We want to make our own vacuum interrupter for the new 12 kV indoor breaker: the sealed bottle that switches one pole. Bought ones are the dearest item in the pole. Plan on 20,000 a year and aim for a factory cost of about €60.

It carries 1,250 A at 50 Hz, breaks 25 kA and closes onto 63 kA peak, to IEC 62271-100. The open gap must hold 42 kV for a minute and 95 kV impulse. In service the pole's insulating sleeve looks after the outside, but the bare bottle must hold 75 kV impulse in air. Resistance when new should be under 25 micro-ohms; the terminals may reach 115 °C. The drive moves 8 mm and can overshoot by 2. It opens at 1.1 m/s, closes at 0.6 and then presses with 2,500 N. Holding the bottle open may cost it 200 N at most. We need 10,000 operations and 3 mm of contact wear, and a service man must see from outside when it's worn out.

It has to fit a 90 mm bore and stay within 200 mm overall wherever the moving terminal stands, at 2.5 kg or less. The fixed terminal is pulled flat onto a plate by an M12 bolt at 40 Nm. The moving terminal takes an M10 push rod at 30 Nm, and the flexible lead clamps on it as a 28 mm round. Tightening either mustn't hurt the seals. Expect damp air and any mounting position. We're a switchgear component works with machining, presses, vacuum furnaces, plating, welding and a clean room, and the usual suppliers for castings, forgings, glass, technical ceramics, mouldings, powder metal, springs and hardware.

# The design

**What the breaker asks of the bottle**

1. There are three separate duties. Current needs a short, thick copper path. The 2,500 N must go straight through the contacts into the terminal plate without loading the vacuum wall. The wall must let one terminal move 10 mm for 10,000 operations without leaking.

**The vacuum wall**

2. *Alumina, not glass.* Alumina survives brazing at 820 °C, so a furnace can evacuate and seal a whole batch at once. Glass would need each bottle pumped and sealed by itself, which works against the €60.

3. *120 mm of ceramic.* IEC 60071-2 gives 120 mm of air for 75 kV impulse. For 95 kV it gives 160 mm, which would make the bottle 209 mm long when closed, over the limit. The pole's sleeve covers the difference.

4. *One tube with an inner ledge.* The vapour shield could hang from a ring between two shorter tubes, but that adds two ceramic seals to every bottle. A ledge ground inside one tube needs only a metallised seat. The tube is 80 mm outside and 70 inside. An 8 mm wall would still fit the 90 mm bore, but adds about 0.35 kg and takes 2.2 kg past 2.5.

5. *Stainless caps on soft copper rings.* Between 820 °C and room temperature a 76 mm steel cap shrinks about 0.6 mm more than alumina (76 × 10 × 10⁻⁶ × 800). A 1 mm copper seal ring yields and spares the ceramic. Low-expansion alloy caps would avoid the mismatch at a higher metal price. A 2.5 mm washer stiffens the 1 mm fixed cap against side loads.

**Breaking 25 kA**

6. *An axial magnetic field.* Plain butt contacts let a large arc shrink to one spot and melt it. Spiral contacts keep that spot moving and are simpler, but wear faster. I put a slotted copper coil behind each 46 mm copper-chromium disc. Both coils turn the current the same way, and their field keeps the arc spread out. I estimate 4.7 mT per kA, still to be tested.

7. *Current and force part company.* Six coil fingers have about 370 mm² together, so 1,250 A gives 3.4 A/mm². Brazing leaves them dead soft, and repeated closing could shut their 1 mm slots. A stainless tube, 22 mm outside and 16 inside, therefore carries the force within each coil: 2,500 N / 179 mm² = 14 MPa. Its 10 mm length has about 40 micro-ohms against roughly one for the fingers, so little current bypasses the coil.

8. *Shields.* A floating stainless tube, 63 mm across, catches metal vapour before it coats the ceramic. Its curled rims stay 7.0 mm from the fixed coil and 5.8 mm from the bellows. Round-nosed end shields cover the edges where metal, ceramic and vacuum meet.

**Moving without leaking**

9. *Formed bellows.* Welded diaphragms would be shorter, but every fold adds welds. A hydroformed bellows has two brazed cuffs. It has 26 folds of 0.1 mm wall, so 8 mm costs each fold 0.31 mm. It is 56.5 mm long when free and 58 when closed. After 3 mm of wear it is 61 mm, 1.08 of its free length; I allow 1.10. Formed 1 mm shorter, it would spare the drive about 7 N, but reach that limit with nothing left for the tolerance of the brazed stack.

10. *Its diameter sets the holding force.* Air acts on a mean diameter of 39.25 mm: 1,210 mm² × 0.101 MPa = 122 N. Each extra millimetre of mean diameter costs about 6 N. I keep it as small as the nest inside allows: 29.9 mm shank, guide sleeve, cap neck, then the 35 mm bellows bore.

11. *The guide goes inside the bellows.* The bush reaches 30 mm below the cap's face and holds the closed shank over about 38 mm. With 0.1 mm of play, the contact strays about 0.2 mm. Moving those 30 mm outside would make the bottle 207 mm long when open.

12. *Twist.* Three keys in the bush run in the stem's keyways. Flats of 24 mm on the moving stem and 36 mm on the fixed pad let a thin spanner take the tightening torque.

13. *Bush material.* Glass-filled PBT doesn't swell in damp air as nylon does. It can't survive the furnace, so it goes in afterwards under a laser-tacked steel retainer.

**Terminals**

14. Both stems are oxygen-free copper. Their smallest sections, at the threads, are about 456 and 465 mm², or 2.7 A/mm². Stainless wire inserts protect the soft threads. A groove on the moving stem sinks level with the bush after 3 mm of wear.

**Making 20,000 a year**

- Envelope: isostatically pressed, turned green, fired, ground on ends and ledge, glazed and metallised. The main bore stays as fired, so the end shields allow 0.7 mm for that and 0.6 mm for hot metal.
- Caps, retainer, end shields, bellows shield and flange: drawn from sheet, one thickness each.
- Seal rings, key ring and washer: stamped.
- Vapour shield: cut from tube, then beaded and curled with its flange on.
- Stems, coils and supports: turned; stems milled, coils slotted with a saw.
- Discs: pressed with their slots, sintered and finish-turned.
- Bush: moulded, then broached, because a drafted bore couldn't guide.
- Bought: getter pill, M10 and M12 wire inserts.

**Closing the bottle**

1. Clean all vacuum parts; spot-weld the getter to the washer.
2. Braze the fixed and moving groups at 900 °C.
3. Bead the vapour shield to its flange, braze them and seat the flange on the ledge.
4. Stack the groups, rings, end shields and tube. Evacuate and seal at 820 °C with a leaner alloy, while the first joints stay solid.
5. Silver-plate the fixed pad, press in the bush, tack the retainer, wind in the inserts.
6. Condition at high voltage; measure vacuum, resistance and closing force.

**Check against the brief**

- Bore and length: met; 80 mm across against 90, and 169 mm closed, 181 mm at the stop, against 200.
- Mass: met, 2.2 kg against 2.5.
- Stroke and overshoot: met; the stem's stop comes at 12 mm, and 8 + 2 = 10 are needed. It protects the bellows in handling and isn't a service buffer.
- Contact force: met statically at 14 MPa, in the support and on the soft copper under it, which starts to yield at about 30; closing shock to be tested.
- Holding force: about 187 N at 10 mm in the worst mounting position, with the stem's weight against the drive, against 200 allowed. The brazed stack's 1 mm tolerance can add 7 N, which makes 194. The bellows rate is an estimate, so to be tested.
- Wear: the mark shows 3 mm. The bellows is then 61 mm long against a limit of 62.1, which leaves 1.1 mm for the tolerance of the brazed stack; life at full wear to be tested.
- 10,000 operations at the given speeds: to be tested.
- 1,250 A, 25 kA and 63 kA to IEC 62271-100: to be tested.
- 42 kV and 95 kV across the gap: to be tested. The mean field is 95 / 8 = 12 kV/mm, and edges see more.
- 75 kV outside: the 120 mm equals the table's minimum and leaves nothing for a tube ground short, so the grinding tolerance runs upward only, from 120 mm; to be tested.
- Resistance: estimated at 19 micro-ohms, or 30 W at 1,250 A; to be tested.
- 115 °C and damp: glass-filled PBT bears the heat in dry air, but hot damp air slowly breaks it down, so the bush's life isn't shown. A grade that resists hydrolysis must be chosen and aged in damp heat before release. PBT also expands more than copper, so guide play grows when hot. To be tested.
- M12 at 40 Nm: about 16.7 kN over π × 12.5 × 24 mm, or 18 MPa of shear. That leaves little margin to yield in annealed copper; to be tested.
- M10 at 30 Nm: about 15 kN over π × 10.5 × 25 mm, or 18 MPa. A 15 mm insert would give 30 MPa, about where annealed copper starts to yield. The margin is as small as at the M12; to be tested. The push rod's thread must reach 26 mm into the stem, to fill the insert.
- Lead clamp: the 28 mm round is there, but the spanner flats interrupt it on two sides over 8 of its 16 mm, and the lowest 3 mm must stay free for wear and its mark; heating at the clamp to be tested.
- Seals during tightening: missed so far; they are protected only if the fitter uses the flats. The breaker's plate must get a slot that grips the fixed pad's flats, with its width and depth agreed with the breaker's designers. The bush's keys, key ring and seals must be worked out and tested for the full 30 Nm. The model below has neither the slot nor any change that the keys may need; both hold up its release.
- €60: not costed, so still open; pieces, furnace time and scrap must be priced before release. One tube, batch sealing, stainless caps and a formed bellows serve it.

design.py (build123d, millimetres) builds the pieces and their assembly, and ends with product, the parts list, where each made piece names the folder of its shop programs. Its other words: bodies: what moves as one, the first standing still; joins: how the copies of a body hold; joints: a tree, each at 0 in the pose drawn; holds_by: the pair that keeps a setting, or hand, or load; stops: copies that meet at the end of a range; springs: their two ends; order: each copy with the way it comes from, and how far; show: about six seconds of the product at work; stands: false if it is held, hung or bolted down; mounted: what a wall, door or bench holds; set: formed after fitting; part_of: the larger machine; carries: the load of its use; yearly: how many are made in a year; spec: the ratings, loads, sizes and flows of such a product; tools: tool points with their payload; fills: oil, gas, sand, potting or vacuum in a vessel, not drawn.

FILE: design.py
from math import asin, degrees, radians, tan

from build123d import *


BRAZE_PLAY = 0.1  # off the diameter of each brazed spigot
SHEET_PLAY = 0.3  # on the diameter, where a pierced or drawn piece fits
HOT_PLAY = 0.6  # off each metal diameter that fits in the ceramic; it closes at brazing heat
GUIDE_PLAY = 0.1  # off the sliding shank and off the keys
EDGE = 0.5
STROKE, OVERTRAVEL, WEAR = 8, 2, 3
TRAVEL = STROKE + OVERTRAVEL + 2  # to the stop: 1 for the breaker's setting, 1 for the brazed stack

# Envelope and its ends
TUBE_D, TUBE_L = 80, 120  # ground to this length or over, never under: 75 kV in air needs it
TUBE_BORE, BORE_STRAY = 70, 0.7  # left as fired
LEDGE_BORE, LEDGE_AT, LEDGE_H, LEDGE_FOOT = 64.8, 58, 3, 8  # carries the vapour shield
SEAL_T, SEAL_R = 1, 0.4
SEAL_BORE = 70.5
CAP_D, CAP_H, CAP_T, CAP_R = 76, 7, 1, 2.5
CAP_NECK_H, CAP_NECK_R, CAP_LEAD = 5, 1, 0.8  # the neck that takes the bellows' cuff
RETAINER_D, RETAINER_H, RETAINER_T, RETAINER_R, RETAINER_HOLE = 55, 6, 0.8, 2, 39
RETAINER_GAP = 0.4  # under its rim, so that it always seats on the bush
BACKING_D, BACKING_T = 68, 2.5  # stiffens the fixed cap against side loads

# Moving stem
STEM_D, STEM_PROUD = 28, 16
SPANNER_AF, SPANNER_W, SPANNER_DOWN = 24, 8, 3  # for a thin spanner
MARK_W, MARK_DEPTH = 0.5, 0.4  # wear mark on the back, sunk in the bush when the contacts are worn out
GUIDE_D, SHANK_SUNK = 30, 3
KEYS, KEYWAY_W, KEYWAY_FLOOR, KEYWAY_R = 3, 8, 13.4, 2.5  # against twist
STOP_D, COLLAR_D, COLLAR_H = 32, 39, 1.5
SPIGOT_D, SPIGOT_L = 16, 8  # centres coil and support
ROD_THREAD, ROD_PITCH, ROD_INSERT_L = 10, 1.5, 25  # ISO 261 M10 for the push rod, in a wire insert
ROD_SEAT, ROD_TAP_L, ROD_DRILL, ROD_DRILL_L = 11.95, 29, 10.5, 34  # DIN 8140 EG M10
INSERT_SUNK = 1

# Fixed stem
PAD_D, PAD_H, PAD_AF = 42, 5, 36  # flats for a thin spanner or a slot in the breaker's plate
FIXED_HOLE = STEM_D + SHEET_PLAY
BOLT_THREAD, BOLT_PITCH, BOLT_INSERT_L = 12, 1.75, 24  # ISO 261 M12 for the terminal bolt, in a wire insert
BOLT_SEAT, BOLT_TAP_L, BOLT_DRILL, BOLT_DRILL_L = 14.27, 27, 12.5, 31  # DIN 8140 EG M12
DRILL_POINT = 140

# Axial-field contacts
CONTACT_D, SLOTS = 46, 6
COIL_H, COIL_BORE, COIL_FLOOR, COIL_R = 17, 27, 6, 1.5
SAW_W, SAW_SLOPE, SAW_FLOOR, SAW_Z = 1, 27, 7.5, 13.5  # leaves 370 mm2 in the six fingers
DISC_T, DISC_STEP, DISC_R, DISC_HOLE = 4, 1, 2, 6
DISC_SLOT_W, DISC_SLOT_L = 2, 12
SUPPORT_D, SUPPORT_H = 22, COIL_H - COIL_FLOOR - DISC_STEP

# Bellows and shields
BELLOWS_D, BELLOWS_BORE, BELLOWS_L, BELLOWS_FREE, CUFF_L = 43.5, 35, 58, 56.5, 3
BELLOWS_PLY, BELLOWS_FOLDS = 0.1, 26  # with the air's push, 112 N closed and 164 N open
THIN_T = 0.5  # sheet of end shields and shield flange
HOOD_D, HOOD_H, HOOD_T, HOOD_R, HOOD_RIM_R, HOOD_HOLE = 49, 13, 1, 2.5, 0.9, 35.1  # bellows shield
SHIELD_D, SHIELD_L, SHIELD_T, SHIELD_CURL = 63, 86, 0.8, 2
BEAD_H, BEAD_R, LOCK_H, LOCK_W = 2.5, 1.6, 0.8, 3.2  # beads rolled above and below the flange's collar
CURL = 260  # degrees; turns a rim's cut edge out of the field and stays open to vent
FLANGE_H, FLANGE_R = 5, 1
FLANGE_D = TUBE_BORE - 2 * EDGE - HOT_PLAY  # stays on the ledge's ground flat
FLANGE_BORE = LEDGE_BORE - HOT_PLAY - 2 * THIN_T  # leaves a braze gap round the shield
END_D = TUBE_BORE - BORE_STRAY - HOT_PLAY  # a pilot in the fired bore, for cap and seal ring
END_H, END_R, END_FLARE_R = 8, 4, 1  # the flare centres the seal ring
END_WELL_D, END_WELL_H, END_WELL_R, END_HOLE = 56, 4, 1.5, 50  # sinks its cut edge out of the field
END_FLANGE_D = CAP_D - 2 * CAP_T - SHEET_PLAY
GETTER_D, GETTER_H, GETTER_AT = 10, 2, 27

# Guide bush
NECK_D, NECK_PROUD, NECK_R = 35.5, 6, 1.5
BUSH_D, BUSH_T, RIBS, RIB_W = 46, 2, 6, 2.6
RIB_H = RETAINER_H - RETAINER_T - BUSH_T
SLEEVE_D, SLEEVE_L, KEY_TIP_D, DRAFT = 32.8, 30, 28.2, 0.6
KEY_D = RETAINER_D - 2 * RETAINER_T - SHEET_PLAY
KEY_BORE, KEY_T, NOTCH_W = 36, 2, 2.5  # the ribs wedge into the key ring's notches

SHANK_D, CUFF_SEAT_D = GUIDE_D - GUIDE_PLAY, BELLOWS_BORE - BRAZE_PLAY

# Heights, contacts closed
TUBE_Z = PAD_H + CAP_H + SEAL_T
TUBE_TOP = TUBE_Z + TUBE_L
CAP_TOP = TUBE_TOP + SEAL_T + CAP_H
BUSH_H = RETAINER_H + NECK_PROUD
HEIGHT = CAP_TOP + BUSH_H + STEM_PROUD
BELLOWS_Z = CAP_TOP - CAP_T - BELLOWS_L
STEM_Z = BELLOWS_Z - HOOD_T - COLLAR_H
STEM_L = HEIGHT - STEM_Z
CONTACT_Z = STEM_Z - COIL_H - DISC_T
FIXED_L = CONTACT_Z - DISC_T - COIL_H
LEDGE_Z = TUBE_Z + LEDGE_AT
BEAD_SEAT = (FLANGE_R + THIN_T + SHIELD_T / 2) * tan(radians(45 / 2)) - (FLANGE_BORE - SHIELD_D) / 2
SHIELD_Z = LEDGE_Z - FLANGE_R + BEAD_SEAT + BEAD_H  # the bead lies in the flange's mouth
CUFF_TOP = COLLAR_H + HOOD_T + CUFF_L
SHANK_L = STEM_L - STEM_PROUD - SHANK_SUNK
GUIDE_FROM = CAP_TOP - SLEEVE_L - TRAVEL - STEM_Z
SPANNER_FROM = STEM_L - SPANNER_DOWN - SPANNER_W
MARK_FROM = STEM_L - STEM_PROUD + WEAR - MARK_W

ON_BASE = (Align.CENTER, Align.CENTER, Align.MIN)


def rim(part, end):
    """The outer edge of the lowest (0) or highest (-1) face."""
    return part.faces().sort_by(Axis.Z)[end].outer_wire().edges()


def corners(sketch, *points):
    """The corners of a section that lie at these (radius, height) points."""
    return [sketch.vertices().sort_by_distance(p)[0] for p in points]


def cup(d, h, t, r, hole=0):
    """A drawn cup, open upward."""
    with BuildPart() as p:
        Cylinder(d / 2, h, align=ON_BASE)
        fillet(rim(p, 0), r)
        offset(amount=-t, openings=p.faces().sort_by(Axis.Z)[-1])
        if hole:
            Hole(hole / 2)
    return p.part


def shell(line, t):
    """A round piece of sheet, from the middle line of its section."""
    section = line.offset_2d(t / 2)
    with BuildPart() as p:
        with BuildSketch(Plane.XZ):
            make_face(section.edges())
        revolve()
    return p.part


def flats(across):
    """What a pair of spanner flats takes away."""
    with BuildSketch() as s:
        with PolarLocations(across / 2, 2, 90):
            Rectangle(across, across, align=(Align.MIN, Align.CENTER))
    return s.sketch


def tapped_hole(d, depth, drill, drill_depth):
    """The room of a blind tapped hole, from z = 0 downward."""
    point = drill / 2 / tan(radians(DRILL_POINT / 2))
    with BuildPart() as p:
        with BuildSketch(Plane.XZ):
            Polygon((0, 0), (0, -drill_depth - point), (drill / 2, -drill_depth), (drill / 2, -depth),
                    (d / 2, -depth), (d / 2, 0), align=None)
        revolve()
    return p.part


def make_envelope():
    bore, ledge = TUBE_BORE / 2, LEDGE_BORE / 2
    with BuildPart() as p:
        with BuildSketch(Plane.XZ) as s:
            ends = (bore, 0), (TUBE_D / 2, 0), (TUBE_D / 2, TUBE_L), (bore, TUBE_L)
            slope = (ledge, LEDGE_AT - LEDGE_H), (bore, LEDGE_AT - LEDGE_FOOT)
            Polygon(*ends, (bore, LEDGE_AT), (ledge, LEDGE_AT), *slope, align=None)
            chamfer(corners(s, *ends, (ledge, LEDGE_AT)), EDGE)
            fillet(corners(s, (bore, LEDGE_AT), *slope), EDGE)
        revolve()
    return p.part


def make_seal_ring():
    with BuildPart() as p:
        Cylinder(TUBE_D / 2, SEAL_T, align=ON_BASE)
        fillet(rim(p, 0) + rim(p, -1), SEAL_R)
        Hole(SEAL_BORE / 2)
    return p.part


def make_fixed_cap():
    return cup(CAP_D, CAP_H, CAP_T, CAP_R, FIXED_HOLE)


def make_backing_washer():
    with BuildPart() as p:
        Cylinder(BACKING_D / 2, BACKING_T, align=ON_BASE)
        Hole(FIXED_HOLE / 2)
    return p.part


def make_moving_cap():
    seat, bore = CUFF_SEAT_D / 2, CUFF_SEAT_D / 2 - CAP_T
    root = seat + 2 * CAP_NECK_R
    with BuildPart() as p:
        add(cup(CAP_D, CAP_H, CAP_T, CAP_R, 2 * root))
        with BuildSketch(Plane.XZ) as s:  # the neck
            Polygon((bore, 0), (root, 0), (root, CAP_T), (seat, CAP_T), (seat, CAP_NECK_H), (bore, CAP_NECK_H), align=None)
            fillet(corners(s, (seat, CAP_T)), CAP_NECK_R)
            fillet(corners(s, (bore, 0)), CAP_NECK_R + CAP_T)
            chamfer(corners(s, (seat, CAP_NECK_H)), CAP_LEAD)
        revolve()
    return p.part


def notches():
    with BuildSketch() as s:
        with PolarLocations(BUSH_D / 2, RIBS):
            Rectangle((BUSH_D - SLEEVE_D) / 2, NOTCH_W, align=(Align.MAX, Align.CENTER))
    return s.sketch


def make_key_ring():
    with BuildPart() as p:
        Cylinder(KEY_D / 2, KEY_T, align=ON_BASE)
        Hole(KEY_BORE / 2)
        extrude(notches(), KEY_T, mode=Mode.SUBTRACT)
    return p.part


def make_retainer():
    return cup(RETAINER_D, RETAINER_H - RETAINER_GAP, RETAINER_T, RETAINER_R, RETAINER_HOLE)


def make_fixed_stem():
    with BuildPart() as p:
        Cylinder(PAD_D / 2, PAD_H, align=ON_BASE)
        Cylinder(STEM_D / 2, FIXED_L, align=ON_BASE)
        Cylinder((SPIGOT_D - BRAZE_PLAY) / 2, FIXED_L + SPIGOT_L, align=ON_BASE)
        chamfer(rim(p, 0) + rim(p, -1), EDGE)
        extrude(flats(PAD_AF), PAD_H, mode=Mode.SUBTRACT)
        add(tapped_hole(BOLT_SEAT, BOLT_TAP_L, BOLT_DRILL, BOLT_DRILL_L), rotation=(180, 0, 0), mode=Mode.SUBTRACT)
    return p.part


def make_moving_stem():
    with BuildPart() as p:
        Cylinder(COLLAR_D / 2, COLLAR_H, align=ON_BASE)
        for d, h in (CUFF_SEAT_D, CUFF_TOP), (SHANK_D, SHANK_L), (STEM_D, STEM_L):
            Cylinder(d / 2, h, align=ON_BASE)
            chamfer(rim(p, -1), EDGE)
        Cylinder(STOP_D / 2, GUIDE_FROM, align=ON_BASE)
        with Locations((0, 0, -SPIGOT_L)):
            Cylinder((SPIGOT_D - BRAZE_PLAY) / 2, SPIGOT_L, align=ON_BASE)
        chamfer(rim(p, 0), EDGE)
        for i in range(KEYS):
            with BuildSketch(Plane.XZ.rotated((0, 0, i * 360 / KEYS)).offset(KEYWAY_FLOOR)):
                with Locations((0, (GUIDE_FROM + SHANK_L) / 2)):
                    RectangleRounded(KEYWAY_W, SHANK_L - GUIDE_FROM + 2 * KEYWAY_R, KEYWAY_R)
            extrude(amount=KEYWAY_W, mode=Mode.SUBTRACT)
        extrude(Pos(0, 0, SPANNER_FROM) * flats(SPANNER_AF), SPANNER_W, mode=Mode.SUBTRACT)
        with Locations((0, STEM_D / 2 - MARK_DEPTH, MARK_FROM)):
            Box(STEM_D, STEM_D, MARK_W, align=(Align.CENTER, Align.MIN, Align.MIN), mode=Mode.SUBTRACT)
        with Locations((0, 0, STEM_L)):
            add(tapped_hole(ROD_SEAT, ROD_TAP_L, ROD_DRILL, ROD_DRILL_L), mode=Mode.SUBTRACT)
    return p.part


def make_field_coil():
    with BuildPart() as p:
        Cylinder(CONTACT_D / 2, COIL_H, align=ON_BASE)
        fillet(rim(p, 0), COIL_R)
        with Locations((0, 0, COIL_H)):
            CounterBoreHole(SPIGOT_D / 2, COIL_BORE / 2, COIL_H - COIL_FLOOR)
        with Locations((0, 0, SAW_Z)), PolarLocations(SAW_FLOOR, SLOTS):  # the slots lead the current round the axis
            Box(CONTACT_D, 2 * CONTACT_D, SAW_W, rotation=(SAW_SLOPE, 0, 0),
                align=(Align.MIN, Align.CENTER, Align.CENTER), mode=Mode.SUBTRACT)
    return p.part


def make_contact_support():
    with BuildPart() as p:
        Cylinder(SUPPORT_D / 2, SUPPORT_H, align=ON_BASE)
        Hole(SPIGOT_D / 2)
    return p.part


def disc_openings():
    """Slots against eddy currents, over the ends of the coil's slots, and a hole that vents the support."""
    slot_end = (COIL_H - SAW_Z) / tan(radians(SAW_SLOPE))
    with BuildSketch() as s:
        Circle(DISC_HOLE / 2)
        with PolarLocations(CONTACT_D / 2, SLOTS, -degrees(asin(4 * slot_end / (CONTACT_D + COIL_BORE)))):
            SlotOverall(2 * DISC_SLOT_L, DISC_SLOT_W)
    return s.sketch


def make_contact_disc():
    with BuildPart() as p:  # the contact face is at z = 0
        Cylinder(CONTACT_D / 2, DISC_T, align=ON_BASE)
        fillet(rim(p, 0), DISC_R)
        Cylinder((COIL_BORE - BRAZE_PLAY) / 2, DISC_T + DISC_STEP, align=ON_BASE)
        extrude(disc_openings(), DISC_T + DISC_STEP, mode=Mode.SUBTRACT)
        walls = [face for face in p.faces() if face.bounding_box().min.Z < EDGE and face.bounding_box().max.Z > DISC_T]
        fillet([edge for face in walls for edge in face.edges() if edge.center().Z < EDGE], EDGE)  # no sharp edge faces the gap
    return p.part


def make_bellows():
    with BuildPart() as p:  # the room that its folds take; a cuff at each end of the bore laps on stem and cap
        Cylinder(BELLOWS_D / 2, BELLOWS_L, align=ON_BASE)
        Hole(BELLOWS_BORE / 2)
        fillet(p.faces().sort_by(Axis.Z)[-1].inner_wires()[0].edges(), CAP_NECK_R)
    return p.part


def make_bellows_shield():
    with BuildPart() as p:
        add(cup(HOOD_D, HOOD_H, HOOD_T, HOOD_R, HOOD_HOLE))
        fillet(rim(p, -1), HOOD_RIM_R)
    return p.part


def make_vapour_shield():
    wall, curl, end = (SHIELD_D - SHIELD_T) / 2, SHIELD_CURL - SHIELD_T / 2, SHIELD_L / 2 - SHIELD_CURL
    lock = LEDGE_Z + THIN_T - FLANGE_H - SHIELD_Z
    with BuildLine() as line:  # the bead that carries it is at z = 0
        CenterArc((wall - curl, -end), curl, -CURL, CURL)
        FilletPolyline((wall, -end), (wall, lock - LOCK_W), (wall + LOCK_H, lock - LOCK_W / 2), (wall, lock),
                       (wall, -BEAD_H), (wall + BEAD_H, 0), (wall, BEAD_H), (wall, end), radius=BEAD_R)
        CenterArc((wall - curl, end), curl, 0, CURL)
    return shell(line.wire(), SHIELD_T)


def make_shield_flange():
    bore, wall = FLANGE_BORE / 2, FLANGE_BORE / 2 + THIN_T
    with BuildPart() as p:
        with BuildSketch(Plane.XZ) as s:
            Polygon((bore, 0), (FLANGE_D / 2, 0), (FLANGE_D / 2, THIN_T), (wall, THIN_T), (wall, FLANGE_H),
                    (bore, FLANGE_H), align=None)
            fillet(corners(s, (wall, THIN_T)), FLANGE_R)
            fillet(corners(s, (bore, 0)), FLANGE_R + THIN_T)
        revolve()
    return p.part


def end_line(inner, outer):
    """The middle line of an end shield between two radii."""
    half = THIN_T / 2
    wall, well, floor = END_D / 2 - half, END_WELL_D / 2 + half, END_H - END_WELL_H - half
    with BuildLine() as line:
        FilletPolyline((inner, floor), (well, floor), (well, END_H - half), (wall, END_H - half), (wall, half), (outer, half),
                       radius=[END_WELL_R + half, END_WELL_R + half, END_R - half, END_FLARE_R + half])
    return line.wire()


def make_end_shield():
    sheet = shell(end_line(END_HOLE / 2 - THIN_T, END_FLANGE_D), THIN_T)
    with BuildPart() as p:
        add(sheet)
        Cylinder(END_FLANGE_D / 2, 3 * END_H, mode=Mode.INTERSECT)
        Hole(END_HOLE / 2)
    return p.part


def bush_bore():
    """The parallel guide bore, with the keys that run in the stem's keyways."""
    with BuildSketch() as s:
        Circle(GUIDE_D / 2)
        with PolarLocations(GUIDE_D / 2, KEYS, -90):
            Rectangle(KEYWAY_W, KEYWAY_W - GUIDE_PLAY, mode=Mode.SUBTRACT)
        Circle(KEY_TIP_D / 2)
    return s.sketch


def make_guide_bush():
    flange = Plane.XY.offset(RIB_H)  # the ribs stand on the cap at z = 0
    with BuildPart() as p:
        with BuildSketch(flange):
            Circle(SLEEVE_D / 2)
        extrude(amount=-RIB_H - SLEEVE_L)
        with BuildSketch(flange):
            with PolarLocations(BUSH_D / 2 - 2 * EDGE, RIBS):
                Rectangle(BUSH_D / 4, RIB_W, align=(Align.MAX, Align.CENTER))
        extrude(amount=-RIB_H)
        draft(p.faces().filter_by(Axis.Z, reverse=True), flange, -DRAFT)
        for d, h in (BUSH_D, BUSH_T), (RETAINER_HOLE - 2 * SHEET_PLAY, BUSH_T + EDGE), (NECK_D, BUSH_H - RIB_H):
            with Locations(flange):
                Cone(d / 2, d / 2 - h * tan(radians(2 * DRAFT)), h, align=ON_BASE)
        roots = [wire for z in (RIB_H, RIB_H + BUSH_T + EDGE)
                 for face in p.faces().filter_by(Plane.XY).filter_by_position(Axis.Z, z - 0.01, z + 0.01) for wire in face.inner_wires()]
        fillet([edge for wire in roots for edge in wire.edges()], EDGE)
        fillet(rim(p, -1), NECK_R)
        extrude(bush_bore(), SLEEVE_L, both=True, mode=Mode.SUBTRACT)
    return p.part


def make_getter():
    with BuildPart() as p:
        Cylinder(GETTER_D / 2, GETTER_H, align=ON_BASE)
    return p.part


def wire_insert(seat, thread, length):
    with BuildPart() as p:  # a wire coil, drawn as a sleeve
        Cylinder(seat / 2, length, align=ON_BASE)
        Hole(thread / 2)
    return p.part


def make_thread_insert():
    return wire_insert(ROD_SEAT, ROD_THREAD, ROD_INSERT_L)


def make_fixed_thread_insert():
    return wire_insert(BOLT_SEAT, BOLT_THREAD, BOLT_INSERT_L)


def upright(z):
    return Location((0, 0, z))


def inverted(z):
    return Location((0, 0, z), (180, 0, 0))


if __name__ == "__main__":
    seal_ring, end_shield = make_seal_ring(), make_end_shield()
    coil, support, disc = make_field_coil(), make_contact_support(), make_contact_disc()
    assembly = Compound(children=[
        upright(TUBE_Z) * make_envelope(),  # Envelope-1
        upright(0) * make_fixed_stem(),  # Fixed stem-1
        upright(PAD_H) * make_fixed_cap(),  # Fixed cap-1
        upright(PAD_H + CAP_T) * make_backing_washer(),  # Backing washer-1
        Location((GETTER_AT, 0, PAD_H + CAP_T + BACKING_T)) * make_getter(),  # Getter-1
        upright(TUBE_Z - SEAL_T) * seal_ring,  # Seal ring-1
        upright(TUBE_TOP) * seal_ring,  # Seal ring-2
        upright(TUBE_Z - SEAL_T - THIN_T) * end_shield,  # End shield-1
        inverted(TUBE_TOP + SEAL_T + THIN_T) * end_shield,  # End shield-2
        inverted(LEDGE_Z + THIN_T) * make_shield_flange(),  # Shield flange-1
        upright(SHIELD_Z) * make_vapour_shield(),  # Vapour shield-1
        upright(FIXED_L) * coil,  # Field coil-1
        inverted(STEM_Z) * coil,  # Field coil-2
        upright(FIXED_L + COIL_FLOOR) * support,  # Contact support-1
        inverted(STEM_Z - COIL_FLOOR) * support,  # Contact support-2
        inverted(CONTACT_Z) * disc,  # Contact disc-1
        upright(CONTACT_Z) * disc,  # Contact disc-2
        upright(STEM_Z) * make_moving_stem(),  # Moving stem-1
        upright(STEM_Z + COLLAR_H) * make_bellows_shield(),  # Bellows shield-1
        upright(BELLOWS_Z) * make_bellows(),  # Bellows-1
        inverted(CAP_TOP) * make_moving_cap(),  # Moving cap-1
        upright(CAP_TOP) * make_key_ring(),  # Key ring-1
        upright(CAP_TOP) * make_guide_bush(),  # Guide bush-1
        inverted(CAP_TOP + RETAINER_H) * make_retainer(),  # Retainer-1
        inverted(HEIGHT - INSERT_SUNK) * make_thread_insert(),  # Thread insert-1
        upright(INSERT_SUNK) * make_fixed_thread_insert(),  # Fixed thread insert-1
    ])


def from_above(copy, travel):
    return {"put": [copy], "from": [0, 0, 1], "travel": travel}


def from_below(copy, travel):
    return {"put": [copy], "from": [0, 0, -1], "travel": travel}


def bought_insert(seat, thread, pitch, length, grams):
    return {"bought": f"wire thread insert DIN 8140 M{thread} x {length}", "material": "stainless steel 304",
            "finish": "stainless steel", "grams": grams,
            "threads": [{"male": male, "d": d, "pitch": pitch, "from": [0, 0, 0], "to": [0, 0, length]}
                        for male, d in ((True, seat), (False, thread))]}


product = {
    "name": "Ceramic vacuum interrupter, 12 kV 1250 A 25 kA",
    "yearly": 20000,
    "part_of": "vacuum circuit breaker",
    "pieces": {
        "Envelope": {"folder": "envelope", "material": "ceramic Al2O3", "finish": "white glaze"},
        "Seal ring": {"folder": "seal_ring", "material": "copper OFHC", "finish": "copper"},
        "Fixed cap": {"folder": "fixed_cap", "material": "stainless steel 304L", "finish": "stainless steel"},
        "Moving cap": {"folder": "moving_cap", "material": "stainless steel 304L", "finish": "stainless steel"},
        "Backing washer": {"folder": "backing_washer", "material": "stainless steel 304L", "finish": "stainless steel"},
        "Key ring": {"folder": "key_ring", "material": "stainless steel 304L", "finish": "stainless steel"},
        "Retainer": {"folder": "retainer", "material": "stainless steel 304L", "finish": "stainless steel"},
        "Fixed stem": {"folder": "fixed_stem", "material": "copper OFHC", "finish": "silver"},  # only the pad is plated
        "Moving stem": {"folder": "moving_stem", "material": "copper OFHC", "finish": "nickel"},  # its braze seats stay bare
        "Field coil": {"folder": "field_coil", "material": "copper OFHC", "finish": "copper"},
        "Contact support": {"folder": "contact_support", "material": "stainless steel 304L", "finish": "stainless steel"},
        "Contact disc": {"folder": "contact_disc", "material": "copper-chromium contact", "finish": "copper"},
        "Bellows": {"folder": "bellows", "material": "stainless steel 316L", "finish": "stainless steel"},
        "Bellows shield": {"folder": "bellows_shield", "material": "stainless steel 304L", "finish": "stainless steel"},
        "Vapour shield": {"folder": "vapour_shield", "material": "stainless steel 304L", "finish": "stainless steel",
                          "set": True},  # beaded and curled with its flange on
        "Shield flange": {"folder": "shield_flange", "material": "copper OFHC", "finish": "copper"},  # yields on cooling, like the seal rings
        "End shield": {"folder": "end_shield", "material": "stainless steel 304L", "finish": "stainless steel"},
        "Guide bush": {"folder": "guide_bush", "material": "PBT-GF30 V0", "finish": "white plastic"},  # doesn't swell in damp air
        "Getter": {"bought": "getter pill 10 x 2, zirconium alloy in a stainless cup", "material": "stainless steel 304",
                   "finish": "stainless steel", "grams": 1},
        "Thread insert": bought_insert(ROD_SEAT, ROD_THREAD, ROD_PITCH, ROD_INSERT_L, 5),
        "Fixed thread insert": bought_insert(BOLT_SEAT, BOLT_THREAD, BOLT_PITCH, BOLT_INSERT_L, 7),
    },
    "bodies": {"bottle": ["Envelope-1"],
               "stem": ["Moving stem-1", "Field coil-2", "Contact support-2", "Contact disc-2", "Bellows shield-1", "Thread insert-1"]},
    # The braze is silver-copper-palladium, which wets bare stainless; its foils and rings aren't drawn
    # Ends and shield are cleaned and brazed as groups at 900 C, and stay solid when a leaner alloy seals the bottle at 820 C.
    "joins": [  # a blade of the fixture lines each disc's slots up with its coil's
        *[[a, b, "braze"] for n, end in ((1, "Fixed"), (2, "Moving")) for a, b in (
            (f"Seal ring-{n}", "Envelope-1"), (f"{end} cap-1", f"Seal ring-{n}"), (f"End shield-{n}", f"Seal ring-{n}"),
            (f"Field coil-{n}", f"{end} stem-1"), (f"Contact support-{n}", f"Field coil-{n}"),
            (f"Contact disc-{n}", f"Field coil-{n}"), (f"Contact disc-{n}", f"Contact support-{n}"))],
        ["Fixed cap-1", "Fixed stem-1", "braze"],
        ["Backing washer-1", "Fixed cap-1", "braze"],
        ["Key ring-1", "Moving cap-1", "braze"],  # the fixture centres it on the stem and lines its notches up with the keyways
        ["Bellows shield-1", "Moving stem-1", "braze"],
        ["Bellows-1", "Moving cap-1", "braze"],
        ["Shield flange-1", "Envelope-1", "braze"],  # on the metallised ledge
        ["Vapour shield-1", "Shield flange-1", "braze"],
        ["Getter-1", "Backing washer-1", "weld"],  # spot weld
        ["Retainer-1", "Key ring-1", "weld"],  # held down on the bush, then six laser spots through its skirt, between the ribs
    ],
    "joints": [{"name": "stroke", "type": "slide", "on": "bottle", "moves": "stem", "at": [0, 0, CAP_TOP], "axis": [0, 0, 1],
                "range": [0, TRAVEL], "holds_by": "load"}],  # air in the bellows presses the contacts shut
    "stops": [{"joint": "stroke", "at": 0, "between": ["Contact disc-2", "Contact disc-1"]},  # 3 lower when worn out
              {"joint": "stroke", "at": TRAVEL, "between": ["Moving stem-1", "Guide bush-1"]}],  # in service the breaker stops it first
    "springs": [{"copy": "Bellows-1", "from": ["stem", [0, 0, BELLOWS_Z]], "to": ["bottle", [0, 0, BELLOWS_Z + BELLOWS_L]]}],
    "order": [
        {"group": "gettered washer", "steps": [{"put": ["Backing washer-1"]}, from_above("Getter-1", 15)]},
        {"group": "fixed end", "steps": [
            {"put": ["Fixed stem-1"]}, from_above("Fixed cap-1", 50), from_above("@gettered washer", 50),
            from_above("Field coil-1", 20), from_above("Contact support-1", 20), from_above("Contact disc-1", 15)]},
        {"group": "moving end", "steps": [
            {"put": ["Moving stem-1"]}, from_above("Bellows shield-1", 100), from_above("Bellows-1", 100),
            from_above("Moving cap-1", 45), from_above("Key ring-1", 35), from_below("Field coil-2", 20),
            from_below("Contact support-2", 20), from_below("Contact disc-2", 15)]},
        {"group": "lower seal", "steps": [{"put": ["End shield-1"]}, from_above("Seal ring-1", 15)]},
        {"group": "upper seal", "steps": [{"put": ["Seal ring-2"]}, from_above("End shield-2", 15)]},
        {"group": "shield", "steps": [{"put": ["Vapour shield-1"]}, from_below("Shield flange-1", 60)]},
        {"group": "tube", "steps": [{"put": ["Envelope-1"]}, from_above("@shield", 110)]},
        {"group": "sealed bottle", "steps": [
            {"put": ["@fixed end"]}, from_above("@lower seal", 60), from_above("@tube", 60),
            from_above("@upper seal", 20), from_above("@moving end", 95)]},
        {"put": ["@sealed bottle"]},
        from_above("Guide bush-1", 65), from_above("Retainer-1", 35),
        from_above("Thread insert-1", 35), from_below("Fixed thread insert-1", 30),  # wound in on a mandrel
    ],
    "show": [{"move": {"stroke": gap}, "seconds": seconds} for gap, seconds in ((STROKE, 1.8), (0, 1.8), (STROKE, 1), (0, 1.4))],
    "fills": [{"in": "Envelope-1", "of": "vacuum", "litres": 0.32}],
    "carries": [{"on": ["Moving stem-1"], "newtons": 2500}],  # the breaker's contact spring
    "stands": False, "mounted": ["Fixed stem-1"],
    # The impulse level is the vacuum gap's. Outside, the bare tube holds 75 kV in air; the breaker's cast pole or sleeve gives 95.
    "spec": {"volts": 12000, "amps": 1250, "hz": 50, "ka": 25, "bil_kv": 95, "watts_lost": 30, "cooling": "AN", "ip": "IP00",
             "grams": 2200, "size": [TUBE_D, TUBE_D, HEIGHT],
             "mates": [["Fixed thread insert-1", f"M{BOLT_THREAD}"], ["Thread insert-1", f"M{ROD_THREAD}"]],
             "swap": {"pull": [0, 0, 1], "grip": "Envelope-1", "release": "terminal bolt and push rod", "live": False, "tools": True}},
}
